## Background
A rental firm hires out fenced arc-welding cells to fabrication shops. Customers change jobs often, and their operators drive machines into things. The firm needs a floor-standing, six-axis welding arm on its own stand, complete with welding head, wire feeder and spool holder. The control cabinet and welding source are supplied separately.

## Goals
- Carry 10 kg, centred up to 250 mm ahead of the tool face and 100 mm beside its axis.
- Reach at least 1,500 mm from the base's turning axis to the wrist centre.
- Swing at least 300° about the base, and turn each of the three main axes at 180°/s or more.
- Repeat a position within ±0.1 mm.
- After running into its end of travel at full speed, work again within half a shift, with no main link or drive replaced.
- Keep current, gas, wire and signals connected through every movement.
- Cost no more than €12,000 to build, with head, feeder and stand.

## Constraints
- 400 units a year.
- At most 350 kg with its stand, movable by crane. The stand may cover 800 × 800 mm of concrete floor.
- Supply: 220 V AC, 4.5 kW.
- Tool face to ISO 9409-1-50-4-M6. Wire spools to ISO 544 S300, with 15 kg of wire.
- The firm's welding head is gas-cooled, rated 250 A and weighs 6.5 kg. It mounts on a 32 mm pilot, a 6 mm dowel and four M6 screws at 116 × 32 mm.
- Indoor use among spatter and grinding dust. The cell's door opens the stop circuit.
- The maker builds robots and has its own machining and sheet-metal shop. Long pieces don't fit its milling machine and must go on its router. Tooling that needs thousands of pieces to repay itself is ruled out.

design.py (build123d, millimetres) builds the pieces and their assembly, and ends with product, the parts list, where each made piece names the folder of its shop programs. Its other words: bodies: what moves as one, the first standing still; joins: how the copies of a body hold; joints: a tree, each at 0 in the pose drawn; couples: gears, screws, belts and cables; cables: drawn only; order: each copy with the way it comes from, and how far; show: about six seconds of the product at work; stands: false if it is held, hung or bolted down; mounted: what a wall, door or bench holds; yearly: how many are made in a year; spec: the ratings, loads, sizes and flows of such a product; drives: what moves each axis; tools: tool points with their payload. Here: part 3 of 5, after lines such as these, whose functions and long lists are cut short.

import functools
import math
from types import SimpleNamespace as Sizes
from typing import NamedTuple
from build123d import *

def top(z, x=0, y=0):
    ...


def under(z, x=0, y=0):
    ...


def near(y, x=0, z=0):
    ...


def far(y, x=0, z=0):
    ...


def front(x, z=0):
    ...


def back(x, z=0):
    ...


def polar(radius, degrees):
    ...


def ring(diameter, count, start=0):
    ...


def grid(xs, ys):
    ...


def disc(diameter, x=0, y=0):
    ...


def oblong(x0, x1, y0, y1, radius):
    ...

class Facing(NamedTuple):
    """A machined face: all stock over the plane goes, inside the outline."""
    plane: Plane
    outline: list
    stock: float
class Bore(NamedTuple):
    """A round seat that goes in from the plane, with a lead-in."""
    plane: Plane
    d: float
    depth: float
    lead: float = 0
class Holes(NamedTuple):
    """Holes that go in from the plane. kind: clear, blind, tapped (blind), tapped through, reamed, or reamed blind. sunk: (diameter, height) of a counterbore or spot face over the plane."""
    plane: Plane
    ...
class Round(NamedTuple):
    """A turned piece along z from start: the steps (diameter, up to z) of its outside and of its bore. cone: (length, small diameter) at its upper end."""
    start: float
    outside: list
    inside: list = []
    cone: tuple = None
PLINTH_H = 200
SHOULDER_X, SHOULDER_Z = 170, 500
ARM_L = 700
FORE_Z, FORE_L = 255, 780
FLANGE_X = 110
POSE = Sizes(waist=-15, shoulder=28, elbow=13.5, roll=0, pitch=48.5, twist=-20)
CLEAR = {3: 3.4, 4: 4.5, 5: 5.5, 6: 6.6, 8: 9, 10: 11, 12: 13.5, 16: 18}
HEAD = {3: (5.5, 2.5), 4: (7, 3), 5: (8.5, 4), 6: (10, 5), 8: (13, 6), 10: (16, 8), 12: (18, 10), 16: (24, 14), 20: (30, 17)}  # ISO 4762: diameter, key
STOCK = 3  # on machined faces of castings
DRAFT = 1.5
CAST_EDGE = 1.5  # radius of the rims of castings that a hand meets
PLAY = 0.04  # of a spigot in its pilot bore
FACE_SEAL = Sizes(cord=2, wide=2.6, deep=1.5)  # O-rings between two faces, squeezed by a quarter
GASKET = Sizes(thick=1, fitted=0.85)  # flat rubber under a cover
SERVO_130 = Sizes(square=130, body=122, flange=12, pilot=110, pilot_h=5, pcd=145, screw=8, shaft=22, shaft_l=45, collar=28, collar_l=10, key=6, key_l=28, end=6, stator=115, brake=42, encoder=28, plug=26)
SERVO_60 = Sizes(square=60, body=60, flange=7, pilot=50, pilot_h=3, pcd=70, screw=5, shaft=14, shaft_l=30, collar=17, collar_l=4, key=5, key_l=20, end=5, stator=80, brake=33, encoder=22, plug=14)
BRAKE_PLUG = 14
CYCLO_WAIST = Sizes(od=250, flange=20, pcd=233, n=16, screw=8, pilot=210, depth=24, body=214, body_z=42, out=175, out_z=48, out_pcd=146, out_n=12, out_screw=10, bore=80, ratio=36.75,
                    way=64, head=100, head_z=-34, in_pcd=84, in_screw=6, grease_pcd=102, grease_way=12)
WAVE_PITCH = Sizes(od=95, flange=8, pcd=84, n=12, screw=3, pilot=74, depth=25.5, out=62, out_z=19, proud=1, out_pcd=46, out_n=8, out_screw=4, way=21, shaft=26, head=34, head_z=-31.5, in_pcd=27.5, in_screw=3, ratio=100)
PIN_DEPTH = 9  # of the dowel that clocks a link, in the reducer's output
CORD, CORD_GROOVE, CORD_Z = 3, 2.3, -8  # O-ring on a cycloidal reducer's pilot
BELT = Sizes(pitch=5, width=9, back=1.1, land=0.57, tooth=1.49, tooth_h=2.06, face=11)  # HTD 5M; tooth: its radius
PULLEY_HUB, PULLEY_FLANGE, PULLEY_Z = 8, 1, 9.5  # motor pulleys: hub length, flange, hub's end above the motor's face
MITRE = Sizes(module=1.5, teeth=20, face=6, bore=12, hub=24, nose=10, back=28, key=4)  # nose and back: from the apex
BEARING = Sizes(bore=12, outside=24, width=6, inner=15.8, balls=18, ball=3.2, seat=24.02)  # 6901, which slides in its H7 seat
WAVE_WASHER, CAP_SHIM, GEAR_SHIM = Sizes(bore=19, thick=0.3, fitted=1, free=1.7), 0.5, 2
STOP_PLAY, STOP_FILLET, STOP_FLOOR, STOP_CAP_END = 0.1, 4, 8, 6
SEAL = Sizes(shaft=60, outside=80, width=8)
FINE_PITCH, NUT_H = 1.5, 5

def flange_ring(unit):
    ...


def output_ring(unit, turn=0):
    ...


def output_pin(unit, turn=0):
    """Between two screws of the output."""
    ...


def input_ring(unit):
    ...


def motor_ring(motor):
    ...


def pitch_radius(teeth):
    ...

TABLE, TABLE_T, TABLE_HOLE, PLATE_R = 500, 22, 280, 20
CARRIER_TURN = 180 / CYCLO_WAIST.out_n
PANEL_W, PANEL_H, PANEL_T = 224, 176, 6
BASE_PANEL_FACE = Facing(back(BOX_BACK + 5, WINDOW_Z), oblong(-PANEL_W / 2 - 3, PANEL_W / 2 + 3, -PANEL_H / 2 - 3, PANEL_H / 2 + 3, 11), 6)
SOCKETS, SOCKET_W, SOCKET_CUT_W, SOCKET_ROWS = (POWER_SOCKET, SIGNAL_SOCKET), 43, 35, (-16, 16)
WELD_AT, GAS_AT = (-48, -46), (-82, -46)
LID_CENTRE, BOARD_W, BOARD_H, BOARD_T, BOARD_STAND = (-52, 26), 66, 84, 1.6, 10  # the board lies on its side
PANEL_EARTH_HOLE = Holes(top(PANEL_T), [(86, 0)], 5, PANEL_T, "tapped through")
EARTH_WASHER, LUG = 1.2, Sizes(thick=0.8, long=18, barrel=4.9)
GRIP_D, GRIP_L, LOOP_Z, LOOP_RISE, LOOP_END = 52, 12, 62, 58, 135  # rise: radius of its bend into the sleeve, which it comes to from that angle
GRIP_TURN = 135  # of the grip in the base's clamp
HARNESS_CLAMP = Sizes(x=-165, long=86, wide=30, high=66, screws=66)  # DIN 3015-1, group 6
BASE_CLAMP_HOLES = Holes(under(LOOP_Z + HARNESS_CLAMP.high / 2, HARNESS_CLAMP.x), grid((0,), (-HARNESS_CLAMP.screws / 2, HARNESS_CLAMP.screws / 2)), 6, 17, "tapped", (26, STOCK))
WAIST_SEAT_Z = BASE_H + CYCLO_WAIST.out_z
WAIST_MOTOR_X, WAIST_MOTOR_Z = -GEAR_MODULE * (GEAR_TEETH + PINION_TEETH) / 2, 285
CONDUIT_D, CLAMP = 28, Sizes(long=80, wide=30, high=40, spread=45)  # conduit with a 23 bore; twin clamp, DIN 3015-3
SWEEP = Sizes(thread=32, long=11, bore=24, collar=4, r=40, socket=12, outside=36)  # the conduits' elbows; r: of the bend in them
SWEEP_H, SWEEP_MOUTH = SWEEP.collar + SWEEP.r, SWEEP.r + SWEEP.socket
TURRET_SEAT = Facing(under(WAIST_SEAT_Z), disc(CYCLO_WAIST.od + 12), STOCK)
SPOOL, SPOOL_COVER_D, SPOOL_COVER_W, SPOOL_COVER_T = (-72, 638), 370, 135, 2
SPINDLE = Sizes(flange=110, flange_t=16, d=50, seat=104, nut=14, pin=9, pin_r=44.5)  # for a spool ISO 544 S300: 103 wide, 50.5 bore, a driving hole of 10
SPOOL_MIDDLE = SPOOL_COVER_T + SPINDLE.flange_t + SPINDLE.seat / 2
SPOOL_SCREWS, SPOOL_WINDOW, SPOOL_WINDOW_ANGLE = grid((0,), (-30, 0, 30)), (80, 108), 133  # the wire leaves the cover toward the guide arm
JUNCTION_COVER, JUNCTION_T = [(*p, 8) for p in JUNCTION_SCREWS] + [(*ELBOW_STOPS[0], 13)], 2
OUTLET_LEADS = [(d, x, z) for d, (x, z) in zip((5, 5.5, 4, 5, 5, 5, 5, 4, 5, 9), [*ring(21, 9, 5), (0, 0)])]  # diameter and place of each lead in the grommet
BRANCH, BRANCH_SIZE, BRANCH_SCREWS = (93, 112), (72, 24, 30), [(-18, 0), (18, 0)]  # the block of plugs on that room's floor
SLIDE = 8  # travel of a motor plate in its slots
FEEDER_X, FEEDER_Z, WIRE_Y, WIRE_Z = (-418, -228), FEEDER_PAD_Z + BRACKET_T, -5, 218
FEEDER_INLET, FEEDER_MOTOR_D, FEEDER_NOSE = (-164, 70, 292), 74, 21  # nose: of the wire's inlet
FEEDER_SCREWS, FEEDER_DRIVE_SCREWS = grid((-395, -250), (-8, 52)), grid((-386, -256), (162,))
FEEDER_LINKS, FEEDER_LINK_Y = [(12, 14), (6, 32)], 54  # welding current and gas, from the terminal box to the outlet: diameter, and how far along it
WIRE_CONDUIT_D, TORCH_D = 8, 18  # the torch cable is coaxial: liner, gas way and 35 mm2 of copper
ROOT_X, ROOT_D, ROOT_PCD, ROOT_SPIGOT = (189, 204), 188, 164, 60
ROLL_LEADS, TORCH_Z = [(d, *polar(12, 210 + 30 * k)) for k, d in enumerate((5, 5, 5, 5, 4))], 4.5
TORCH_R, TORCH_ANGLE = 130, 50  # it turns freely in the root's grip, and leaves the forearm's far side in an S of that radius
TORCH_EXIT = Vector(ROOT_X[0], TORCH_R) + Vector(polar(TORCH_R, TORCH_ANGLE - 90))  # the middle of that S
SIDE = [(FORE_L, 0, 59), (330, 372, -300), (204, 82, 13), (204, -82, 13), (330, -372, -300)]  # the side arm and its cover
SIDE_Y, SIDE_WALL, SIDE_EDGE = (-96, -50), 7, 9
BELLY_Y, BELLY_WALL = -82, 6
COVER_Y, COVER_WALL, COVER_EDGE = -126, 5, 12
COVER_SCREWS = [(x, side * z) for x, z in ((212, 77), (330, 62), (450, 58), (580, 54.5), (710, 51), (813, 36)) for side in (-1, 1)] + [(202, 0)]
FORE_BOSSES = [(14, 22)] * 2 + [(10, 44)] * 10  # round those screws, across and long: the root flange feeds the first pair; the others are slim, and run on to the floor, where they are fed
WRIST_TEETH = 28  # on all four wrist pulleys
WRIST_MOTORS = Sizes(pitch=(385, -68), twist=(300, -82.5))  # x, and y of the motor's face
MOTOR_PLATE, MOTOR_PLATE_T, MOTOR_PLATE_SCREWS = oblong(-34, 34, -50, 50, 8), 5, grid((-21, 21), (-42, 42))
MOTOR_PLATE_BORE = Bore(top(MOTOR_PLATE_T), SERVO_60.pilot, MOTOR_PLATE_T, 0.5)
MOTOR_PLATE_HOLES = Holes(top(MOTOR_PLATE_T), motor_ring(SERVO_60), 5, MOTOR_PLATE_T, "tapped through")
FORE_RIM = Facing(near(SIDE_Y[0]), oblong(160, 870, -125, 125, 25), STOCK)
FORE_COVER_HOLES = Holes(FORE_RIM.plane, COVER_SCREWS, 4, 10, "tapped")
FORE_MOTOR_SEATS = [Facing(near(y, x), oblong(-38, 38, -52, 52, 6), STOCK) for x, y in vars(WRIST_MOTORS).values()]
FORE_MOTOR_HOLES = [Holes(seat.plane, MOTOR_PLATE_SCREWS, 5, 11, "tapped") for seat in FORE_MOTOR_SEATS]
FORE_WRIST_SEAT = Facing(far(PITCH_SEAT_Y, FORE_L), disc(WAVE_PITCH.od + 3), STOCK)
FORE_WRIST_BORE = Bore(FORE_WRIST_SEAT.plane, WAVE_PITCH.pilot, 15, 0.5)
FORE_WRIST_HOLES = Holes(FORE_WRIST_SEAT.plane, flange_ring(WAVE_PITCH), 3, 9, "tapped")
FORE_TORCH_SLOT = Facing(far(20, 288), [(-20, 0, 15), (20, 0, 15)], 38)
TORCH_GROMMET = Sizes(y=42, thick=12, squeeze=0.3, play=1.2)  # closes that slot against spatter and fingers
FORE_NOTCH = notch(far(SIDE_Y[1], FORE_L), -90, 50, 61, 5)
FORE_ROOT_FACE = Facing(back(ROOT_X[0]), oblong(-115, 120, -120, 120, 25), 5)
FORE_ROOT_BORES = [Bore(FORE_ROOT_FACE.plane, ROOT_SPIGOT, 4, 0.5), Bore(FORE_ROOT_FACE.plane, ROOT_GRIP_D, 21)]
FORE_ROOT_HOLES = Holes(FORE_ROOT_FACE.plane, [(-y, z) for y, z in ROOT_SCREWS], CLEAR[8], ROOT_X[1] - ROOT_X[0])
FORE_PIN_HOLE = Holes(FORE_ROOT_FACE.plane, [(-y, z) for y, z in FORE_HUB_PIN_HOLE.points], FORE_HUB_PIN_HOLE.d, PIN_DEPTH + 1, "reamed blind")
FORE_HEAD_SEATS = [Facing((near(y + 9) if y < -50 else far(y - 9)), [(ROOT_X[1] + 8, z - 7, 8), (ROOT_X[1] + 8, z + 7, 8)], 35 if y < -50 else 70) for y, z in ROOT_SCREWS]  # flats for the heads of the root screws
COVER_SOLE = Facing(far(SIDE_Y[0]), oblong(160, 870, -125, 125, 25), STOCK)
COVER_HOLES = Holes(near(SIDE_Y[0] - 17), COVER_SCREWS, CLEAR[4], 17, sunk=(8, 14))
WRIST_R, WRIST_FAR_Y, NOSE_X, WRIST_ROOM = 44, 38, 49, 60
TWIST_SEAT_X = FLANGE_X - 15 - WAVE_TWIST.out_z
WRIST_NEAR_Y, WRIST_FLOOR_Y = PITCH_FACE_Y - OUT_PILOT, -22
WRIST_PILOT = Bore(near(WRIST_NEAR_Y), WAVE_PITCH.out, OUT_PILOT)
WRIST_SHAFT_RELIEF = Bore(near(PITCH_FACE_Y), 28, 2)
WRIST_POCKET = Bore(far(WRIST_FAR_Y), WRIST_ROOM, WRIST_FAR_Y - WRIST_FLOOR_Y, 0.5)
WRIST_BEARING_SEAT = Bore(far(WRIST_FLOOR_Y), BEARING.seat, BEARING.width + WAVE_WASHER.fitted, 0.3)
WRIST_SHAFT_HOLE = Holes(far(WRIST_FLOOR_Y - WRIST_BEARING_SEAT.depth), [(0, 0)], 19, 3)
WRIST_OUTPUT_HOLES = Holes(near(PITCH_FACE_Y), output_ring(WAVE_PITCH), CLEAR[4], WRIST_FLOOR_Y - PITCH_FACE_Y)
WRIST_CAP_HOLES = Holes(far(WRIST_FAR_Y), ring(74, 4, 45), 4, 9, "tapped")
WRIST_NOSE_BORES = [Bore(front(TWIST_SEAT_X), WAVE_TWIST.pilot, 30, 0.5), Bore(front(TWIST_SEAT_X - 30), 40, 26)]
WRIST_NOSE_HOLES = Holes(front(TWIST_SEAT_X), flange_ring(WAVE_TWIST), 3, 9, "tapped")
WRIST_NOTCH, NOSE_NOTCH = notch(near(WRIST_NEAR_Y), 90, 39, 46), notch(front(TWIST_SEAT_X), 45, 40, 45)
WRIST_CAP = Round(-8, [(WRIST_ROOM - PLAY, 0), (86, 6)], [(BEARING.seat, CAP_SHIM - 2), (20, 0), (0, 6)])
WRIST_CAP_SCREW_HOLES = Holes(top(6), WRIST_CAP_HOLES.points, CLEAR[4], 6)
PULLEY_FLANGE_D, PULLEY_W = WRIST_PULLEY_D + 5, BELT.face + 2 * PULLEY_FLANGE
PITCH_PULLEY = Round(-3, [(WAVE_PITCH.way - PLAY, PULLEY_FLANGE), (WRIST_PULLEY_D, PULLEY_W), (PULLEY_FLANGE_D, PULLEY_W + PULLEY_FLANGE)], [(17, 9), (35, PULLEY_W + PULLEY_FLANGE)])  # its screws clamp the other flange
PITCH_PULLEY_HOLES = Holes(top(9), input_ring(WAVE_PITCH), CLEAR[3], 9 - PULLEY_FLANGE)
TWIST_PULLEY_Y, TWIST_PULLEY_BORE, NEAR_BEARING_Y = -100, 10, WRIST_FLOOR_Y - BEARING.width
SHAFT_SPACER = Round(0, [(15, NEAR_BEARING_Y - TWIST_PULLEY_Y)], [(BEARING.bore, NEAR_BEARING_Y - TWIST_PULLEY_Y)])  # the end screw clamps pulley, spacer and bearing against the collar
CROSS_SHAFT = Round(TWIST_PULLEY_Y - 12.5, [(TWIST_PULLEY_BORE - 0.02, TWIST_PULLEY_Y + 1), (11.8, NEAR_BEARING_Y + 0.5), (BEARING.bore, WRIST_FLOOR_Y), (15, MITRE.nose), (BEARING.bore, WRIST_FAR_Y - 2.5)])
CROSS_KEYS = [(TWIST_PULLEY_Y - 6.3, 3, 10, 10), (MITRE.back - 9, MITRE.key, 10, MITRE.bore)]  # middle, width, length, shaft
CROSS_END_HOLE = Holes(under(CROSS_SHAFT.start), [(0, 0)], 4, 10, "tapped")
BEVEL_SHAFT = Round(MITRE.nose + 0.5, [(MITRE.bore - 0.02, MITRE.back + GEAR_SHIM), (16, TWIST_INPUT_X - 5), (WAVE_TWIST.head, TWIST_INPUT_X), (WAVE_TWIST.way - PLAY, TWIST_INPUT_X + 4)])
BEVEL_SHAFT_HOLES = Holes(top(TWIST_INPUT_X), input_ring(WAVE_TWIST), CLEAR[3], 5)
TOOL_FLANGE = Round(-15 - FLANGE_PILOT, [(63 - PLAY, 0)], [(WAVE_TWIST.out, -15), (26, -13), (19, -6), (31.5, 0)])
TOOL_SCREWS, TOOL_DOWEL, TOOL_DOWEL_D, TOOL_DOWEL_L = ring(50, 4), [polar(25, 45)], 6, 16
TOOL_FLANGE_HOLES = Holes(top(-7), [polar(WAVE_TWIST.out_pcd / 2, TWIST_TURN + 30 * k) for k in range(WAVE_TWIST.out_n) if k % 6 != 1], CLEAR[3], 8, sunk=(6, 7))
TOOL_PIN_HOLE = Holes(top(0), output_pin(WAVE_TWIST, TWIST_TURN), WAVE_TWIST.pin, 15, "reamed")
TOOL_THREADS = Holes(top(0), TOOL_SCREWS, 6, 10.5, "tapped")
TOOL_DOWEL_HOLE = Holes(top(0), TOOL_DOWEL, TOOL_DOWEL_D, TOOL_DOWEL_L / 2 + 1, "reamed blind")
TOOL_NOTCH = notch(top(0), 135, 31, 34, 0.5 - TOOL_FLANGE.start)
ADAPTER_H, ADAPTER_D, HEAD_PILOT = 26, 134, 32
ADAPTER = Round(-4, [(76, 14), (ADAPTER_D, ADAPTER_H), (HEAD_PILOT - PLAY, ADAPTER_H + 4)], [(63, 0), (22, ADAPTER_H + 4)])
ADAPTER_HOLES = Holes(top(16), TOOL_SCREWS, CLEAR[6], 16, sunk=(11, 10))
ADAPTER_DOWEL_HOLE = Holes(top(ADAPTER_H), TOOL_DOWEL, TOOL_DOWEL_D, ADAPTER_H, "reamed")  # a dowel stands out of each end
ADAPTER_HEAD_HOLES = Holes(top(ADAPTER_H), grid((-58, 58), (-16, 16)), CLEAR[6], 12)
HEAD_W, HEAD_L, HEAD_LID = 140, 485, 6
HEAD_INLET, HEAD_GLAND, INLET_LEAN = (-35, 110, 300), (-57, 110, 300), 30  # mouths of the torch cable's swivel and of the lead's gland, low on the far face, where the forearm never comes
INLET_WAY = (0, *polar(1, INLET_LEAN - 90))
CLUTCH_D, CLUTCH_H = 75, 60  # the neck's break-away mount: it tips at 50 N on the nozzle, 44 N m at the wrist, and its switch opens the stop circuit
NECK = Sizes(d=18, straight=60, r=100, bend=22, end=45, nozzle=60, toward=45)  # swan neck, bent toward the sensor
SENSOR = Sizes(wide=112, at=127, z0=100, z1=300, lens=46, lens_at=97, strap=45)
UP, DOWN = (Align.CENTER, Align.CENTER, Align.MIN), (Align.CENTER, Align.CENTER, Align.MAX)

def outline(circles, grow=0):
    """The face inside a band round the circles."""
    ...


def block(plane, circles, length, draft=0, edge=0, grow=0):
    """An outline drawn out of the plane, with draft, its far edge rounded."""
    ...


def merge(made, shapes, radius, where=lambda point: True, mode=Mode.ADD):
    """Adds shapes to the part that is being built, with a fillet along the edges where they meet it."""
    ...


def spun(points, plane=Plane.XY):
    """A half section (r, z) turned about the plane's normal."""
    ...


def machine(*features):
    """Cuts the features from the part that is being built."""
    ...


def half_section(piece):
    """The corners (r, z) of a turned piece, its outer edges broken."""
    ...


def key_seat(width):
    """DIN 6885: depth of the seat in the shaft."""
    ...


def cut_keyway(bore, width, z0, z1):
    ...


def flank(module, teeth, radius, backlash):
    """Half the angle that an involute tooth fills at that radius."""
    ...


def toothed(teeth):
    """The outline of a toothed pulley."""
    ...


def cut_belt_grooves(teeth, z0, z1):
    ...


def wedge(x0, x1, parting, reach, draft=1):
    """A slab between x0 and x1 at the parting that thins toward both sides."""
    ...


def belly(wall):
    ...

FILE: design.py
@functools.cache
def forearm_skin():
    parting = SIDE_Y[0] - STOCK
    with BuildPart() as flange:
        with BuildSketch(front(ROOT_X[0] - 10)):
            Circle(ROOT_D / 2)
            Polygon((0, ROOT_D / 2), (parting, ROOT_D / 2 + 2.5), (parting, -ROOT_D / 2 - 2.5), (0, -ROOT_D / 2), align=None)
        extrude(amount=40)
        add(wedge(ROOT_X[0] - 4.5, ROOT_X[1] + 4.5, parting, 200), mode=Mode.INTERSECT)
        fillet([edge for edge in flange.edges() if edge.center().X > ROOT_X[1] and edge.center().Y > parting + 1], CAST_EDGE)
    with BuildPart() as skin:
        add(block(far(parting), SIDE, SIDE_Y[1] - parting, DRAFT, SIDE_EDGE))
        merge(skin, belly(0), 6, lambda point: point.X > ROOT_X[1] + 10)
        add(flange.part)
    return skin.part


@functools.cache
def forearm_room():
    parting, floor = SIDE_Y[0] - STOCK, SIDE_Y[1] - 8
    with BuildPart() as room:
        add(block(far(parting), SIDE, floor - parting, DRAFT, 4, -SIDE_WALL))
        add(belly(BELLY_WALL))
        add(block(back(ROOT_X[1] + 2), disc(400), 30), mode=Mode.SUBTRACT)
        add([block(far(parting), [(x, -z, d / 2), (x, -z * 1.3, d / 2 + 1)], long) for (x, z), (d, long) in zip(COVER_SCREWS, FORE_BOSSES)], mode=Mode.SUBTRACT)
        add([block(far(y - STOCK, x), oblong(-33, 33, side * 51 - 17, side * 51 + 17, 4), 22) for x, y in vars(WRIST_MOTORS).values() for side in (-1, 1)], mode=Mode.SUBTRACT)  # ledges for the motor plates
        add(block(near(floor + 2, FORE_L), disc(122), 12), mode=Mode.SUBTRACT)
        add(block(far(-80, FORE_L), disc(WAVE_PITCH.pilot - 2 * STOCK), 80 + SIDE_Y[1]))
    return room.part


def make_forearm():
    with BuildPart() as forearm:
        add(forearm_skin())
        add(forearm_room(), mode=Mode.SUBTRACT)
        machine(FORE_RIM, FORE_WRIST_SEAT, FORE_ROOT_FACE, FORE_TORCH_SLOT, FORE_NOTCH)
        machine(*FORE_MOTOR_SEATS, *FORE_HEAD_SEATS, FORE_WRIST_BORE, *FORE_ROOT_BORES)
        machine(FORE_COVER_HOLES, *FORE_MOTOR_HOLES, FORE_WRIST_HOLES, FORE_ROOT_HOLES, FORE_PIN_HOLE)
    return forearm.part


@functools.cache
def cover_skin():
    return block(near(SIDE_Y[0] + STOCK), SIDE, SIDE_Y[0] + STOCK - COVER_Y, 3, COVER_EDGE - 1)


@functools.cache
def cover_room():
    sole = SIDE_Y[0] + STOCK
    with BuildPart() as room:
        add(block(near(sole), SIDE, sole - COVER_Y - COVER_WALL, 3, 6, -COVER_WALL))
        add([block(near(sole), [(x, z, 7), (x - 12 * (z == 0), z * 1.3, 8)], 30) for x, z in COVER_SCREWS], mode=Mode.SUBTRACT)
    return room.part


def make_forearm_cover():
    with BuildPart() as cover:
        add(cover_skin())
        add(cover_room(), mode=Mode.SUBTRACT)
        machine(COVER_SOLE)
        machine(COVER_HOLES)
    return cover.part


def make_wrist_motor_plate():
    with BuildPart() as plate:
        with BuildSketch():
            add(outline(MOTOR_PLATE))
            with Locations(*MOTOR_PLATE_SCREWS):
                SlotCenterToCenter(SLIDE, CLEAR[5], mode=Mode.SUBTRACT)
        extrude(amount=MOTOR_PLATE_T)
        machine(MOTOR_PLATE_BORE, MOTOR_PLATE_HOLES)
    return plate.part


def make_pitch_pulley():
    with BuildPart() as pulley:
        add(spun(half_section(PITCH_PULLEY)))
        cut_belt_grooves(WRIST_TEETH, PULLEY_FLANGE, PULLEY_W)
        machine(PITCH_PULLEY_HOLES)
    return pulley.part


def make_pulley_flange():
    with BuildPart() as flange:
        with BuildSketch():
            Circle(PULLEY_FLANGE_D / 2)
            Circle(WAVE_PITCH.way / 2 + 0.1, mode=Mode.SUBTRACT)
            with Locations(*PITCH_PULLEY_HOLES.points):
                Circle(CLEAR[3] / 2, mode=Mode.SUBTRACT)
        extrude(amount=PULLEY_FLANGE)
    return flange.part


def make_shaft_spacer():
    with BuildPart() as spacer:
        (outside, length), (bore, _) = SHAFT_SPACER.outside + SHAFT_SPACER.inside
        Cylinder(outside / 2, length, align=UP)
        Hole(bore / 2)
    return spacer.part


# ================================================================ wrist
def make_wrist_body():
    with BuildPart() as body:
        with BuildSketch(near(WRIST_FAR_Y)):
            Circle(WRIST_R)
            Rectangle(NOSE_X, 2 * WRIST_R, align=(Align.MIN, Align.CENTER))
        extrude(amount=WRIST_FAR_Y - WRIST_NEAR_Y)
        with BuildSketch(front(NOSE_X)):
            Circle(WRIST_R - 1)
        extrude(amount=TWIST_SEAT_X - NOSE_X)
        machine(WRIST_PILOT, WRIST_POCKET, WRIST_NOSE_BORES[0])
        machine(WRIST_SHAFT_RELIEF, WRIST_BEARING_SEAT, WRIST_NOSE_BORES[1])
        machine(WRIST_SHAFT_HOLE, WRIST_OUTPUT_HOLES, WRIST_CAP_HOLES, WRIST_NOSE_HOLES, WRIST_NOTCH, NOSE_NOTCH)
    return body.part


def make_wrist_cap():
    with BuildPart() as cap:
        add(spun(half_section(WRIST_CAP)))
        machine(WRIST_CAP_SCREW_HOLES)
    return cap.part


def key_seats(keys):
    """Seats for round-ended keys, on the +x side of a shaft."""
    return [Facing(front(shaft / 2 - key_seat(width), middle), [(0, side * (length - width) / 2, width / 2) for side in (-1, 1)], key_seat(width)) for middle, width, length, shaft in keys]


def make_cross_shaft():
    with BuildPart() as shaft:
        add(spun(half_section(CROSS_SHAFT)))
        machine(*key_seats(CROSS_KEYS), CROSS_END_HOLE)
    return shaft.part


def make_bevel_shaft():
    with BuildPart() as shaft:
        add(spun(half_section(BEVEL_SHAFT)))
        machine(*key_seats(CROSS_KEYS[1:]), BEVEL_SHAFT_HOLES)
    return shaft.part


def make_tool_flange():
    with BuildPart() as flange:
        add(spun(half_section(TOOL_FLANGE)))
        machine(TOOL_FLANGE_HOLES, TOOL_PIN_HOLE, TOOL_THREADS, TOOL_DOWEL_HOLE, TOOL_NOTCH)
    return flange.part


def make_head_adapter():
    with BuildPart() as adapter:
        add(spun(half_section(ADAPTER)))
        machine(ADAPTER_HOLES, ADAPTER_DOWEL_HOLE, ADAPTER_HEAD_HOLES)
    return adapter.part


# ================================================================ bought pieces
def sink(plane, points, d, depth):
    """Plain holes in a bought piece."""
    machine(Holes(plane, points, d, depth))


@functools.cache
def make_screw(d, length):
    """ISO 4762."""
    head, key = HEAD[d]
    with BuildPart() as screw:
        add(spun([(0, -length), (0.4 * d, -length), (d / 2, 0.1 * d - length), (d / 2, 0), (head / 2, 0), (head / 2, 0.9 * d), (head / 2 - 0.1 * d, d), (0, d)]))
        with BuildSketch(top(d)):
            RegularPolygon(key / 2, 6, major_radius=False)
        extrude(amount=-0.55 * d, mode=Mode.SUBTRACT)
    return screw.part


@functools.cache
def make_ring(bore, outside, height):
    """A washer, spacer or bearing ring, or with no bore a pin."""
    with BuildPart() as piece:
        Cylinder(outside / 2, height, align=UP)
        if bore:
            Hole(bore / 2)
    return piece.part


def make_inner_ring():
    """With its row of balls, drawn as one bead"""
    with BuildPart() as race:
        add(make_ring(BEARING.bore, BEARING.inner, BEARING.width))
        with Locations((0, 0, BEARING.width / 2)):
            Torus(BEARING.balls / 2, BEARING.ball / 2)
    return race.part


def make_outer_ring():
    """With its seals."""
    with BuildPart() as race:
        add(make_ring(BEARING.inner + 0.1, BEARING.outside, BEARING.width))
        with Locations((0, 0, BEARING.width / 2)):
            Torus(BEARING.balls / 2, BEARING.ball / 2 + 0.03, mode=Mode.SUBTRACT)
    return race.part


def make_set_screw():
    """ISO 4026 M4x4."""
    with BuildPart() as screw:
        Cylinder(2, 4, align=DOWN)
        with BuildSketch():
            RegularPolygon(1, 6, major_radius=False)
        extrude(amount=-2, mode=Mode.SUBTRACT)
    return screw.part


@functools.cache
def make_key(width, length):
    """DIN 6885 A, lying along y on z = 0."""
    with BuildPart() as key:
        with BuildSketch():
            SlotOverall(length, width, rotation=90)
        extrude(amount=width)
    return key.part


def motor_section(motor, size):
    """A square with its corners notched for the fixing screws."""
    notch = motor.pcd / 2 / math.sqrt(2) - HEAD[motor.screw][0] / 2 - 1
    with BuildSketch() as section:
        Rectangle(size, size)
        with GridLocations(2 * notch + size, 2 * notch + size, 2, 2):
            RectangleRounded(size, size, motor.screw / 2, mode=Mode.SUBTRACT)
    return section.sketch


def plug_points(motor):
    """The mouths of the power plug, of the encoder plug and, on the larger motors, of the brake's own plug."""
    power, encoder = (motor.body / 2 + motor.plug * 0.7, 0, motor.plug * 0.7 - motor.stator), (0.4 * motor.body + motor.plug * 0.6, 0, -motor.stator - motor.brake - motor.encoder / 2)
    return [power, encoder] + [(motor.body / 2 + BRAKE_PLUG * 0.6, 0, -motor.stator - motor.brake / 2)] * (motor.square > SERVO_60.square)


def make_motor_stator(motor):
    with BuildPart() as case:
        with BuildSketch():
            RectangleRounded(motor.square, motor.square, motor.screw)
        extrude(amount=-motor.flange)
        extrude(motor_section(motor, motor.body), -motor.stator)
        Cylinder(motor.pilot / 2 - PLAY / 2, motor.pilot_h, align=UP)
        with Locations(plug_points(motor)[0]):
            Box(motor.plug, motor.plug, motor.plug, align=(Align.MAX, Align.CENTER, Align.CENTER))
        with Locations((0, 0, -motor.flange - 4)):  # the room of the rotor, between the two bearings
            Cylinder(0.28 * motor.body, motor.stator - motor.flange - 12, align=DOWN, mode=Mode.SUBTRACT)
        Hole(motor.collar / 2 + 0.03)
        sink(top(0), motor_ring(motor), CLEAR[motor.screw], motor.flange)
    return case.part


def make_motor_rotor(motor):
    drum_z, disc_z, tail = (-motor.flange - 4.1, 8.1 - motor.stator), -motor.stator - 6, -motor.stator - motor.brake
    collar, shaft, magnets = motor.collar / 2, motor.shaft / 2 - 0.005, 0.28 * motor.body - 0.6
    with BuildPart() as rotor:
        add(spun([(0, motor.shaft_l), (shaft - 0.5, motor.shaft_l), (shaft, motor.shaft_l - 0.5), (shaft, motor.collar_l), (collar, motor.collar_l), (collar, drum_z[0]), (magnets, drum_z[0]), (magnets, drum_z[1]), (collar, drum_z[1]),
                  (collar, disc_z), (magnets, disc_z), (magnets, disc_z - 3), (4, disc_z - 3), (4, tail - 7), (0.25 * motor.body, tail - 7), (0.25 * motor.body, tail - 8), (0, tail - 8)]))  # with brake disc and code disc
        with BuildSketch(front(motor.shaft / 2 - key_seat(motor.key), motor.shaft_l - 3 - motor.key_l / 2)):
            SlotOverall(motor.key_l, motor.key - 0.02, rotation=90)
        extrude(amount=motor.key)
        sink(top(motor.shaft_l), [(0, 0)], motor.end, 2.5 * motor.end)
    return rotor.part


def make_motor_brake(motor):
    with BuildPart() as brake:
        extrude(motor_section(motor, motor.body - 1).moved(Pos(0, 0, -motor.stator)), -motor.brake)
        for mouth in plug_points(motor)[2:]:
            with Locations(mouth):
                Box(BRAKE_PLUG, BRAKE_PLUG, BRAKE_PLUG, align=(Align.MAX, Align.CENTER, Align.CENTER))
        with Locations((0, 0, -motor.stator)):
            Cylinder(0.28 * motor.body + 0.4, 10, align=DOWN, mode=Mode.SUBTRACT)
        sink(top(-motor.stator), [(0, 0)], 10, motor.brake)
    return brake.part


def make_motor_encoder(motor):
    lid = -motor.stator - motor.brake
    with BuildPart() as encoder:
        add(block(under(lid), disc(0.82 * motor.body), motor.encoder, edge=4))
        with Locations(plug_points(motor)[1]):
            Box(motor.plug, 0.7 * motor.plug, 0.6 * motor.plug, align=(Align.MAX, Align.CENTER, Align.CENTER))
        with Locations((0, 0, lid)):
            Cylinder(0.25 * motor.body + 1, 12, align=DOWN, mode=Mode.SUBTRACT)
    return encoder.part


def sink_output(unit):
    sink(top(unit.out_z), output_ring(unit), unit.out_screw, 2 * unit.out_screw + 1)
    if getattr(unit, "pin", None):
        sink(top(unit.out_z), output_pin(unit), unit.pin, PIN_DEPTH)


def sink_grease_ways(unit):
    if hasattr(unit, "grease_way"):
        sink(top(unit.out_z), ring(unit.grease_pcd, 6), unit.grease_way, unit.out_z + unit.depth)


def make_cycloidal_case(unit):
    pilot, bore, groove = unit.pilot / 2 - PLAY / 2, unit.out / 2 + 0.1, unit.pilot / 2 - CORD_GROOVE
    mouth = unit.bore / 2 + 0.3 if hasattr(unit, "way") else bore - 10  # a hollow unit carries its own input
    with BuildPart() as case:
        add(spun([(mouth, -unit.depth), (pilot - 1, -unit.depth), (pilot, 1 - unit.depth), (pilot, CORD_Z - 2), (groove, CORD_Z - 2), (groove, CORD_Z + 2), (pilot, CORD_Z + 2), (pilot, 0), (unit.od / 2, 0), (unit.od / 2, unit.flange),
                  (unit.body / 2, unit.flange), (unit.body / 2, unit.body_z - 1), (unit.body / 2 - 1, unit.body_z), (bore, unit.body_z), (bore, 18.1), (bore + 7, 18.1), (bore + 7, -2.1), (bore, -2.1), (bore, 6 - unit.depth), (mouth, 6 - unit.depth)]))
        sink(top(unit.flange), flange_ring(unit), CLEAR[unit.screw], unit.flange)
        sink_grease_ways(unit)
    return case.part


def make_cycloidal_carrier(unit):
    out, rear = unit.out / 2 - PLAY / 2, 6.5 - unit.depth
    with BuildPart() as carrier:  # with its two lobed discs, which roll in the case's ring of pins
        add(spun([(unit.bore / 2, rear), (out, rear), (out, -2), (out + 6.8, -2), (out + 6.8, 7.5), (out, 7.5), (out, 8.5), (out + 6.8, 8.5), (out + 6.8, 18), (out, 18), (out, unit.out_z - 0.5), (out - 0.5, unit.out_z), (unit.bore / 2, unit.out_z)]))
        sink_output(unit)
        sink_grease_ways(unit)
    return carrier.part


def make_input_gear(unit, motor):
    """A keyed sleeve with the reducer's sun pinion, in the motor's coordinates."""
    with BuildPart() as gear:
        add(spun(half_section(Round(motor.collar_l, [(motor.shaft + 14, motor.shaft_l + 12), (unit.bore - 0.4, motor.shaft_l + 34)], [(motor.shaft, motor.shaft_l + 2), (CLEAR[motor.end], motor.shaft_l + 34)]))))
        cut_keyway(motor.shaft, motor.key, motor.collar_l, motor.shaft_l + 2)
    return gear.part


def make_hollow_input(unit, shaft, end):
    with BuildPart() as tube:
        add(spun([(unit.way / 2, unit.head_z), (unit.head / 2 - PLAY / 2, unit.head_z), (unit.head / 2 - PLAY / 2, -unit.depth - 0.4), (shaft / 2, -unit.depth - 0.4), (shaft / 2, end), (unit.way / 2, end)]))
        sink(under(unit.head_z), input_ring(unit), unit.in_screw, -unit.head_z - unit.depth - 0.4)
    return tube.part


def make_wave_housing(unit):
    with BuildPart() as case:
        with Locations((0, 0, -unit.depth)):
            Cylinder(unit.pilot / 2 - PLAY / 2, unit.depth + unit.out_z - unit.proud, align=UP)
        chamfer(case.edges().filter_by(GeomType.CIRCLE), 0.8)
        Cylinder(unit.od / 2, unit.flange, align=UP)
        with Locations((0, 0, 2)):  # the output turns in here, on its crossed rollers
            Cylinder(unit.out / 2 + 0.45, unit.out_z, align=UP, mode=Mode.SUBTRACT)
        Hole(unit.shaft / 2 + 0.45)
        sink(top(unit.flange), flange_ring(unit), unit.screw + 0.5, unit.flange)
    return case.part


def make_wave_output(unit):
    with BuildPart() as output:
        with Locations((0, 0, 2.3)):
            Cylinder(unit.out / 2 - PLAY / 2, unit.out_z - 2.3, align=UP)
        Hole(unit.shaft / 2 + 0.45)
        sink_output(unit)
    return output.part


def flanged_teeth(teeth, z0):
    add(block(top(z0 + PULLEY_FLANGE), toothed(teeth), BELT.face))
    add([block(top(z), disc(2 * (pitch_radius(teeth) - BELT.land) + 5), PULLEY_FLANGE) for z in (z0, z0 + PULLEY_FLANGE + BELT.face)])


@functools.cache
def make_motor_pulley(teeth):
    """Flanged, with keyway and set screw; the hub's end on z = 0."""
    with BuildPart() as pulley:
        flanged_teeth(teeth, PULLEY_HUB)
        Cylinder(13, PULLEY_HUB, align=UP)
        Hole(SERVO_60.shaft / 2)
        cut_keyway(SERVO_60.shaft, SERVO_60.key, 0, 30)
        sink(front(13, PULLEY_HUB / 2), [(0, 0)], 4, 5)
    return pulley.part


def make_twist_pulley():
    """Flanged, with keyway and no hub."""
    with BuildPart() as pulley:
        flanged_teeth(WRIST_TEETH, 0)
        Hole(TWIST_PULLEY_BORE / 2)
        cut_keyway(TWIST_PULLEY_BORE, CROSS_KEYS[0][1], 0, PULLEY_W)
    return pulley.part


def make_belt(driven, driving, teeth, centres):
    """Round a pulley at the origin and one at x = centres."""
    r1, r2 = pitch_radius(driven), pitch_radius(driving)
    lean = math.asin((r1 - r2) / centres)
    run, first = centres * math.cos(lean), r1 * (math.pi / 2 + lean)

    def point(s, out):  # s along the pitch line from the far side of the first pulley
        side, s = (1, s) if s <= teeth * BELT.pitch / 2 else (-1, teeth * BELT.pitch - s)
        if s < first:
            return -(r1 + out) * math.cos(s / r1), side * (r1 + out) * math.sin(s / r1)
        if s < first + run:
            return (r1 + out) * math.sin(lean) + (s - first) * math.cos(lean), side * ((r1 + out) * math.cos(lean) - (s - first) * math.sin(lean))
        angle = math.pi / 2 - lean - (s - first - run) / r2
        return centres + (r2 + out) * math.cos(angle), side * (r2 + out) * math.sin(angle)

    flank = BELT.tooth_h - BELT.tooth
    tooth = [(-BELT.tooth - 0.4, 0), (-BELT.tooth - 0.1, 0.13), (-BELT.tooth, flank), (0, BELT.tooth_h), (BELT.tooth, flank), (BELT.tooth + 0.1, 0.13), (BELT.tooth + 0.4, 0)]
    points = [point(k * BELT.pitch + along, 0.03 - BELT.land - depth) for k in range(teeth) for along, depth in tooth]
    inside = [Edge.make_three_point_arc(*points[k + j:k + j + 3]) for k in range(0, len(points), 7) for j in (0, 2, 4)]
    inside += [Edge.make_line(points[k - 1], points[k]) for k in range(0, len(points), 7)]
    with BuildPart() as belt:
        extrude(Face(outline([(0, 0, r1), (centres, 0, r2)], BELT.back).outer_wire(), [Wire(inside)]), BELT.width / 2, both=True)
    return belt.part


@functools.cache
def make_mitre_gear():
    """Apex at the origin, axis +z; a tooth and the keyway on +x."""
    m, pitch, half = MITRE.module, MITRE.module * MITRE.teeth / 2, math.sqrt(0.5)
    cone, virtual = pitch / half, MITRE.teeth / half
    small = 1 - MITRE.face / cone

    def on_back_cone(height, side):
        radius = cone + height
        angle = side * flank(m, virtual, radius, 0.2) / half
        return Vector(radius * half * math.cos(angle), radius * half * math.sin(angle), pitch - height * half)

    profile = [on_back_cone(h * m, side) for side in (1, -1) for h in (-1.5, -0.6, 0, 0.5, 0.95)[::side]]
    middle = (profile[0] + profile[-1]) / 2
    normal = (profile[4] + profile[5] - 2 * middle).cross(Vector(0, 1, 0)).normalized()
    flat = [p - normal * (p - middle).dot(normal) for p in profile]
    root = (pitch - 1.25 * m * half, pitch + 1.25 * m * half)
    with BuildPart() as gear:
        add(spun([(0, MITRE.nose), (8.2, MITRE.nose), (root[0] * small, root[1] * small), root, (MITRE.hub / 2, root[1] + root[0] - MITRE.hub / 2), (MITRE.hub / 2, MITRE.back), (0, MITRE.back)]))
        tooth = Solid.make_loft([Wire.make_polygon([p * size for p in flat]) for size in (0.995, small + 0.01)], ruled=True)
        add([tooth.rotate(Axis.Z, 360 * k / MITRE.teeth) for k in range(MITRE.teeth)])
        Hole(MITRE.bore / 2)
        cut_keyway(MITRE.bore, MITRE.key, 0, MITRE.back)
        sink(front(MITRE.hub / 2, MITRE.back - 7), [(0, 0)], 4, 5)
    return gear.part


def make_o_ring(pilot):
    with BuildPart() as seal:
        Torus(pilot / 2 - CORD_GROOVE / 2, CORD / 2)
    return seal.part


@functools.cache
def make_face_seal(inside):
    """An O-ring as it lies in its groove, under z = 0."""
    with BuildPart() as seal:
        with Locations((0, 0, -FACE_SEAL.deep / 2)):
            Torus((inside + FACE_SEAL.cord) / 2, FACE_SEAL.cord / 2)
    return seal.part


def make_shaft_seal():
    shaft, outside = SEAL.shaft / 2, SEAL.outside / 2
    with BuildPart() as seal:
        add(spun([(outside, 0), (outside, SEAL.width), (shaft + 2, SEAL.width), (shaft - 0.2, 3), (shaft + 1, 1), (shaft + 3, 2), (shaft + 3.5, SEAL.width - 2), (outside - 2, SEAL.width - 2), (outside - 2, 0)]))
    return seal.part


def make_buffer(stop):
    """A cap that is pressed on the head of its post, in the post's coordinates."""
    mouth = stop.shank + stop.neck_l
    with BuildPart() as buffer:
        add(block(top(mouth), disc(stop.cap), stop.head + STOP_CAP_END, edge=3))
        sink(under(mouth), [(0, 0)], stop.d - 0.7, stop.head)
    return buffer.part


def make_wave_washer():
    """Three waves; it stands 0.7 higher when it is free."""
    rise, angles = (WAVE_WASHER.fitted - WAVE_WASHER.thick) / 2, range(0, 360, 15)
    rims = [Edge.make_spline([Vector(*polar(d / 2, angle), rise + polar(rise, 3 * angle)[0]) for angle in angles], periodic=True) for d in (WAVE_WASHER.bore, BEARING.outside - 0.4)]
    with BuildPart() as washer:
        add(Solid.extrude(Face.make_surface_from_curves(*rims), (0, 0, WAVE_WASHER.thick)))
    return washer.part


def make_harness_clamp():
    """The harness runs along x."""  # its two halves are drawn as one
    with BuildPart() as clamp:
        Box(HARNESS_CLAMP.wide, HARNESS_CLAMP.long, HARNESS_CLAMP.high, align=UP)
        fillet(clamp.edges().filter_by(Axis.Z), 3)
        sink(front(HARNESS_CLAMP.wide / 2, HARNESS_CLAMP.high / 2), [(0, 0)], GRIP_D, HARNESS_CLAMP.wide)
        sink(top(HARNESS_CLAMP.high), BASE_CLAMP_HOLES.points, CLEAR[6], HARNESS_CLAMP.high)
    return clamp.part


def make_screw_plug(size):
    """DIN 908."""
    r, head = size.thread / 2, size.head / 2
    with BuildPart() as plug:
        add(spun([(0, -size.long), (r - 0.7, -size.long), (r, 0.7 - size.long), (r, 0), (head, 0), (head, 2.5), (head - 0.5, 3), (0, 3)]))
        with BuildSketch(top(3)):
            RegularPolygon(size.key / 2, 6, major_radius=False)
        extrude(amount=-size.key, mode=Mode.SUBTRACT)
    return plug.part


def make_earth_lug():
    """A crimped ring terminal; the wire leaves along +x."""
    with BuildPart() as lug:
        add(block(top(0), [(0, 0, 4.75), (8, 0, 1.7)], LUG.thick))
        add(block(front(7.3, LUG.barrel / 2 - 0.45), disc(LUG.barrel), LUG.long - 7.3))
        Hole(2.65)
    return lug.part


@functools.cache
def make_eye_bolt():
    """DIN 580 M12."""
    with BuildPart() as eye:
        Cylinder(6, 20.5, align=DOWN)
        Cone(15, 12, 10, align=UP)
        with Locations(near(0, 0, 27)):
            Torus(21, 5.5, rotation=(0, 0, 90))
    return eye.part


@functools.cache
def make_grease_nipple():
    with BuildPart() as nipple:
        with BuildSketch():
            RegularPolygon(5.5, 6, major_radius=False)
        extrude(amount=3.5)
        add(spun([(0, -5.5), (5, -5.5), (5, 0), (2.5, 3.5), (2.5, 6), (3.25, 7.5), (2, 10.5), (0, 10.5)]))
    return nipple.part


@functools.cache
def make_twin_clamp():
    """The two conduits run along y."""  # its two halves, which the screw draws onto the conduits, are drawn as one
    with BuildPart() as clamp:
        Box(CLAMP.long, CLAMP.wide, CLAMP.high, align=UP)
        fillet(clamp.edges().filter_by(Axis.Z), 3)
        sink(near(-CLAMP.wide / 2, 0, CLAMP.high / 2), [(side * CLAMP.spread / 2, 0) for side in (-1, 1)], CONDUIT_D, CLAMP.wide)
        Hole(CLEAR[8] / 2)
    return clamp.part


@functools.cache
def make_clamp_plate():
    with BuildPart() as plate:
        with BuildSketch():
            RectangleRounded(CLAMP.long - 14, CLAMP.wide - 10, 3)
            Circle(CLEAR[8] / 2, mode=Mode.SUBTRACT)
        extrude(amount=3)
    return plate.part


@functools.cache
def make_conduit_elbow():
    """A swept bend; the conduit leaves along +x."""
    with BuildPart() as elbow:
        with BuildSketch():
            RegularPolygon(SWEEP.outside / 2, 6, major_radius=False, rotation=30)
        extrude(amount=SWEEP.collar)
        Cylinder(SWEEP.thread / 2, SWEEP.long, align=DOWN)
        Hole(SWEEP.bore / 2)
        with BuildSketch(top(SWEEP.collar)):
            Circle(SWEEP.bore / 2 + 3)
            Circle(SWEEP.bore / 2, mode=Mode.SUBTRACT)
        revolve(axis=Axis((SWEEP.r, 0, SWEEP.collar), (0, 1, 0)), revolution_arc=90)
        with BuildSketch(front(SWEEP.r, SWEEP_H)):
            Circle(SWEEP.outside / 2)
            Circle(CONDUIT_D / 2, mode=Mode.SUBTRACT)
        extrude(amount=SWEEP.socket)
    return elbow.part


def make_ferrule():
    """Crimped over the mouth of a conduit elbow, with a collar that supports the conduit."""
    bore, mouth = CONDUIT_D / 2, SWEEP.outside / 2
    with BuildPart() as ferrule:
        add(spun([(mouth, -11), (mouth + 1.5, -11), (mouth + 1.5, 3), (bore + 2.5, 6), (bore + 2.5, 10), (bore, 10), (bore, 0), (mouth, 0)]))
    return ferrule.part


def make_fitting(size, leads):
    """A gland, union or socket in a wall, with the ways of its cables."""
    with BuildPart() as fitting:
        with BuildSketch():
            RegularPolygon(size.flats / 2, 6, major_radius=False)
        extrude(amount=size.high / 2)
        add(block(top(0), disc(size.nose), size.high, edge=size.nose / 8))
        Cylinder(size.thread / 2, size.long, align=DOWN)
        for d, x, y in leads:
            sink(top(size.high), [(x, y)], d, size.high + size.long)
    return fitting.part


def make_grip(bore, leads):
    """A slit rubber insert, squeezed onto its cables by the bore, that keeps their pull and twist from the plugs."""
    with BuildPart() as grip:
        Cylinder(bore / 2 + 0.5, GRIP_L, align=UP)
        for d, x, y in leads:
            sink(top(GRIP_L), [(x, y)], d, GRIP_L)
    return grip.part


def make_lock_nut(thread):
    with BuildPart() as nut:
        with BuildSketch():
            RegularPolygon(thread / 2 + 2.5, 6, major_radius=False)
            Circle(thread / 2, mode=Mode.SUBTRACT)
        extrude(amount=NUT_H)
    return nut.part


def make_grommet():
    with BuildPart() as grommet:
        add(spun([(0, -3), (18.5, -3), (18.5, 0), (16.2, 0), (16.2, JUNCTION_T), (18.5, JUNCTION_T), (18.5, JUNCTION_T + 3), (0, JUNCTION_T + 3)]))
        for d, x, z in OUTLET_LEADS:
            sink(top(JUNCTION_T + 3), [(x, -z)], d, JUNCTION_T + 6)
    return grommet.part


def make_torch_grommet():
    """The torch cable and the head's lead slide through it at a slant."""
    slant = Plane(TORCH_EXIT, polar(1, TORCH_ANGLE + 90), polar(1, TORCH_ANGLE))
    with BuildPart() as grommet:
        add(block(far(TORCH_GROMMET.y, FORE_TORCH_SLOT.plane.origin.X), FORE_TORCH_SLOT.outline, TORCH_GROMMET.thick, edge=1, grow=TORCH_GROMMET.squeeze))
        with BuildSketch(slant):
            for d, y, z in ((TORCH_D, 0, TORCH_Z), ROLL_LEADS[-1]):
                with Locations((y, z)):
                    Circle((d + TORCH_GROMMET.play) / 2)
        extrude(amount=TORCH_D + TORCH_GROMMET.thick, both=True, mode=Mode.SUBTRACT)
    return grommet.part


def make_branch_block():
    """Keyed plugs for the harness and for the leads of four motors and the head."""
    long, wide, high = BRANCH_SIZE
    with BuildPart() as plugs:
        add(block(top(0), oblong(-long / 2, long / 2, -wide / 2, wide / 2, 2), high, edge=1))
        sink(under(0), BRANCH_SCREWS, 4, 13)
    return plugs.part


def make_socket(size):
    """A bulkhead housing along x, with its insert and locking lever."""
    flange, insert, side = size.screws / 2 + 5, size.cut / 2 - 2, SOCKET_W / 2
    with BuildPart() as socket:
        add([block(top(0), oblong(-flange, flange, -side, side, 4), 5), block(top(0), oblong(10 - flange, flange - 10, -side, side, 4), 28), block(under(0), oblong(-insert, insert, -16, 16, 2), 18)])
        add(block(top(14), oblong(14 - flange, flange - 14, 4 - side, side - 4, 2), 14), mode=Mode.SUBTRACT)
        add(block(top(14), oblong(-insert, insert, side - 1, side + 12, 2), 16))
        sink(top(14), grid([insert * k / 2.5 for k in range(-2, 3)], (-9, 0, 9)), 3, 8)
        sink(top(5), grid((-size.screws / 2, size.screws / 2), SOCKET_ROWS), CLEAR[4], 5)
    return socket.part


@functools.cache
def make_standoff():
    with BuildPart() as standoff:
        with BuildSketch():
            RegularPolygon(2.75, 6, major_radius=False)
        extrude(amount=BOARD_STAND)
        Cylinder(1.5, 6, align=DOWN)
        sink(top(BOARD_STAND), [(0, 0)], 3, 7)
    return standoff.part

def make_spool_cover():
    r = SPOOL_COVER_D / 2
    with BuildPart() as cover:
        add(spun([(0, 0), (r - 14, 0), (r - 6, 8), (r - 3, SPOOL_COVER_W - 4), (r + 2, SPOOL_COVER_W - 4), (r + 2, SPOOL_COVER_W), (r - 5, SPOOL_COVER_W), (r - 8, 9), (r - 15, SPOOL_COVER_T), (0, SPOOL_COVER_T)]))
        with Locations(top(SPOOL_MIDDLE)), PolarLocations(r, 1, -SPOOL_WINDOW_ANGLE):
            Box(40, *SPOOL_WINDOW, mode=Mode.SUBTRACT)
        sink(top(SPOOL_COVER_T), SPOOL_SCREWS, CLEAR[8], SPOOL_COVER_T)
    return cover.part


def make_spool_hub():
    """Insulating spindle for a 300 mm spool, with its friction brake, driving pin and nut."""
    back, seat, r = SPINDLE.flange_t, SPINDLE.flange_t + SPINDLE.seat, SPINDLE.d / 2
    with BuildPart() as hub:
        add(spun([(0, 0), (SPINDLE.flange / 2, 0), (SPINDLE.flange / 2, back), (r, back), (r, seat), (r + 8, seat), (r + 8, seat + SPINDLE.nut), (18, seat + SPINDLE.nut), (18, 20), (0, 20)]))
        add(block(top(back, SPINDLE.pin_r), disc(SPINDLE.pin), 18, edge=2))
        sink(under(0), SPOOL_SCREWS, 8, 12)
    return hub.part


def make_feeder_frame():
    """Insulated foot, back wall, geared motor, and the terminal box with the gas valve and the fitting of the conduit, in the elbow's coordinates."""
    (x0, x1), (mouth, y, z), r = FEEDER_X, FEEDER_INLET, FEEDER_MOTOR_D / 2
    with BuildPart() as frame:
        add(block(top(FEEDER_Z), oblong(x0, x1, -22, 70, 6), 44, edge=4))
        add(block(top(FEEDER_Z + 40), oblong(x0 + 10, x1 - 4, 14, 44, 4), 130))
        add(block(front(x0 + 70, z), disc(FEEDER_MOTOR_D - 1, y), x1 - x0 - 70))
        add(block(front(x1, z), oblong(y - r, y + r, -r, r, 10), mouth - 16 - x1, edge=6))
        add(block(back(mouth, z), disc(SWEEP.outside, -y), 17))
        sink(front(mouth, z), [(y, 0)], CONDUIT_D, 16)
        for d, x in FEEDER_LINKS:
            sink(under(z - r, x1 + x, FEEDER_LINK_Y), [(0, 0)], d, 10)
        sink(under(FEEDER_Z), [(x, -y) for x, y in FEEDER_SCREWS], 6, 14)
        sink(near(14), FEEDER_DRIVE_SCREWS, 6, 14)
    return frame.part


def make_feeder_drive():
    """Roll plate with two driven and two pressing rolls, their arms and tension knobs."""
    (x0, x1), middle = FEEDER_X, sum(FEEDER_X) / 2
    with BuildPart() as drive:
        add(block(near(14), oblong(x0 + 4, x1, FEEDER_Z + 44, 288, 6), 8))
        add([block(near(6), oblong(x, x + 16, FEEDER_Z + 44, 280, 3), 22) for x in (x0 + 4, x1 - 16)])
        add([block(near(6, middle + side * 38, z), disc(d), 20, edge=2) for side in (-1, 1) for z, d in ((WIRE_Z - 23, 44), (WIRE_Z + 20, 36))])
        add([block(near(-14, middle + side * 38, z), disc(20), 8, edge=3) for side in (-1, 1) for z in (WIRE_Z - 23, WIRE_Z + 20)])
        add(block(near(6, middle, WIRE_Z - 46), disc(34), 14, edge=2))
        add([block(near(6), oblong(middle + side * 40 - 35, middle + side * 40 + 35, 264, 280, 5), 20) for side in (-1, 1)])
        add([block(top(279, x, -5), disc(18), 26, edge=3) for x in (x0 + 12, x1 - 8)])
        add([block(near(-16, *at), disc(9), 3, edge=1) for at in grid((x0 + 12, x1 - 8), (176, 206, 250))] + [block(near(-14, middle + side * 15, 272), disc(9), 3, edge=1) for side in (-1, 1)])  # screws of the guides and arms
        add(block(back(x0 + 5, WIRE_Z), disc(14, -WIRE_Y), 5 + FEEDER_NOSE, edge=2))
        sink(near(6), FEEDER_DRIVE_SCREWS, CLEAR[6], 8)
        sink(front(x1, WIRE_Z), [(WIRE_Y, 0)], 12, 12)
        sink(front(x1, WIRE_Z), [(WIRE_Y, 0)], 3, x1 - x0 + FEEDER_NOSE)  # the wire's way
        sink(back(x0 - FEEDER_NOSE, WIRE_Z), [(-WIRE_Y, 0)], WIRE_CONDUIT_D, 12)
    return drive.part


def make_feeder_outlet():
    """Brings wire, welding current and gas together in the torch cable, which swivels in it."""
    torch = TORCH_D / 2
    with BuildPart() as outlet:
        add(spun([(1.5, -10), (6, -10), (6, 0), (20, 0), (20, 38), (13, 38), (13, 56), (torch, 56), (torch, 38), (1.5, 38)]))
        for d, z in FEEDER_LINKS:
            sink(front(20, z), [(0, 0)], d, 12)
    return outlet.part


def make_head_housing():
    half = HEAD_W / 2
    with BuildPart() as housing:
        add(block(top(HEAD_LID), oblong(-half, half, -half, half, 6), HEAD_L - HEAD_LID))
        for mouth, d, wall in ((HEAD_INLET, TORCH_D, 6), (HEAD_GLAND, ROLL_LEADS[-1][0], 3.5)):
            inlet = Plane(mouth, (1, 0, 0), INLET_WAY)
            add(block(inlet.offset(-110), disc(d + 2 * wall), 110, edge=1.5))
            sink(inlet, [(0, 0)], d, 30)
        add(block(top(HEAD_LID), oblong(-half, half, -half, half, 6), HEAD_L - HEAD_LID - 8, grow=-3), mode=Mode.SUBTRACT)
        add(block(top(HEAD_L - 8), oblong(-half - 4, half + 4, -half - 4, half + 4, 8), 8))
        add(block(front(half - 1, 40), disc(14), 6, edge=2))
        add(block(front(half - 1, 413), oblong(-56, -4, -7, 7, 5), 9, edge=2))  # latch
        add(block(near(1 - half, -6, HEAD_L - 28), disc(9), 4, edge=1))
        add(block(back(1 - half, HEAD_L - 18), disc(14, half - 14), 28, edge=3))
        with Locations(near(14 - half, -half - 38, HEAD_L - 12)):  # ring on its stud
            Torus(13, 3.5, rotation=(0, 0, 90))
        with BuildSketch(top(HEAD_L - 8)):  # the heads of the bottom plate's screws
            with Locations(*grid((-half - 1, half + 1), (-45, 0, 45)), *grid((-45, 0, 45), (-half - 1, half + 1))):
                Circle(2.75)
        extrude(amount=-3)
    return housing.part


def make_head_clutch():
    """Its sprung tilting plate is drawn as one with the case"""
    r = CLUTCH_D / 2
    with BuildPart() as clutch:
        add(spun([(2, 0), (r, 0), (r, 34), (r - 5, 36), (r - 5, 42), (20, 48), (20, CLUTCH_H), (2, CLUTCH_H)]))
    return clutch.part


def make_head_nozzle():
    """Swan neck with its union nut, gas nozzle and contact tip"""
    pivot = Axis((NECK.r, 0, NECK.straight), (0, 1, 0))
    bent = Plane(Pos(pivot.position) * Rot(0, NECK.bend, 0) * Pos(-NECK.r, 0, 0))
    r, end, tip = NECK.d / 2, NECK.end, NECK.end + NECK.nozzle
    with BuildPart() as nozzle:
        add(spun([(2, 0), (15, 0), (15, 14), (r, 18), (r, NECK.straight), (2, NECK.straight)]))
        with BuildSketch(top(NECK.straight)):
            Circle(r)
            Circle(2, mode=Mode.SUBTRACT)
        revolve(axis=pivot, revolution_arc=NECK.bend)
        add(spun([(2, 0), (r, 0), (r, end), (12, end), (12, tip - 18), (9.5, tip), (8, tip), (10, tip - 18), (10, tip - 36), (4, tip - 36), (4, tip - 8), (2.5, tip - 2), (0.7, tip - 2), (0.7, end), (2, end)], bent))
    return nozzle.part


def make_head_lid():
    """The lid, and the bracket that holds the sensor."""
    half = HEAD_W / 2
    with BuildPart() as lid:
        add(block(top(0), oblong(-half, half, -half, half + 12, 6), HEAD_LID))
        add(block(top(0), disc(ADAPTER_D - 2), HEAD_LID + 6))
        add(block(far(half), [*oblong(0, SENSOR.at - 8, -SENSOR.z0, -28, 4)[:3], (half - 4, -4, 4), (4, -4, 4)], 12))  # its corner is cut off to pass the forearm
        add([block(far(half), oblong(0, x, -SENSOR.z1 - SENSOR.strap, -z, 4), 12) for x, z in ((30, 0), (SENSOR.at - 8, SENSOR.z1))])  # rail and lower strap
        sink(under(SENSOR.z1, SENSOR.lens_at, SENSOR.lens_at), [(0, 0)], SENSOR.lens, SENSOR.strap)
        machine(Bore(under(0), HEAD_PILOT, 5, 0.5))
        sink(under(0), [(x, -y) for x, y in TOOL_DOWEL], TOOL_DOWEL_D, TOOL_DOWEL_L / 2 + 1)
        sink(under(0), ADAPTER_HEAD_HOLES.points, 6, 10)
    return lid.part


def make_sensor():
    low, high = SENSOR.at - SENSOR.wide / 2, SENSOR.at + SENSOR.wide / 2
    with BuildPart() as sensor:
        add(block(top(SENSOR.z0), oblong(low, high, low, high, 8), SENSOR.z1 - SENSOR.z0, edge=4))
        add(block(top(SENSOR.z1, SENSOR.lens_at, SENSOR.lens_at), disc(SENSOR.lens), 70, edge=4))
    return sensor.part


# ================================================================ where things stand
TURRET = Pos(0, 0, PLINTH_H)
BASE = TURRET * Rot(0, 0, -POSE.waist)
PLINTH = Rot(0, 0, -POSE.waist)
LOWER = TURRET * Pos(SHOULDER_X, 0, SHOULDER_Z) * Rot(0, POSE.shoulder, 0)
UPPER = LOWER * Pos(0, 0, ARM_L) * Rot(0, POSE.elbow, 0)
FORE = UPPER * Pos(0, 0, FORE_Z) * Rot(POSE.roll, 0, 0)
WRIST = FORE * Pos(FORE_L, 0, 0) * Rot(0, POSE.pitch, 0)
FLANGE = WRIST * Pos(FLANGE_X, 0, 0) * Rot(0, 90, 0) * Rot(0, 0, POSE.twist)


def on(frame, plane, turn=0):
    return frame * plane.location * Rot(0, 0, turn)


def seats(frame, holes, lift=0):
    """A place on each hole, lift above its plane."""
    return [frame * holes.plane.location * Pos(x, y, lift) for x, y in holes.points]


def spots(frame, points, lift=0, reverse=False):
    return [frame * Pos(x, y, lift) * Rot(180 * reverse, 0, 0) for x, y in points]


TABLE_AT, PANEL = PLINTH * Pos(0, 0, PLINTH_H - TABLE_T), on(BASE, BASE_PANEL_FACE.plane.offset(GASKET.fitted))
LID_AT = PANEL * Pos(*LID_CENTRE, PANEL_T + GASKET.fitted) * Rot(0, 0, 90)
BOARD = LID_AT * Pos(0, 0, -BOARD_STAND) * Rot(180, 0, 0)
EARTH_AT = spots(PANEL, PANEL_EARTH_HOLE.points, 0, True)[0] * Rot(0, 0, 180)
WELD_SOCKET_AT, GAS_UNION_AT = spots(PANEL, (WELD_AT, GAS_AT), PANEL_T)
HARNESS_CLAMP_AT, LOWER_GRIP_AT = on(BASE, BASE_CLAMP_HOLES.plane), on(BASE, front(HARNESS_CLAMP.x - GRIP_L / 2, LOOP_Z), GRIP_TURN)
WAIST_UNIT, WAIST_CARRIER = on(TURRET, TURRET_SEAT.plane), on(BASE, TURRET_SEAT.plane, CARRIER_TURN)
CENTRE_GEAR_AT = TURRET * Pos(0, 0, WAIST_SEAT_Z - CYCLO_WAIST.head_z)
WAIST_MOTOR = on(TURRET, under(WAIST_MOTOR_Z, WAIST_MOTOR_X))
PINION_AT = WAIST_MOTOR * Pos(0, 0, SERVO_130.collar_l)
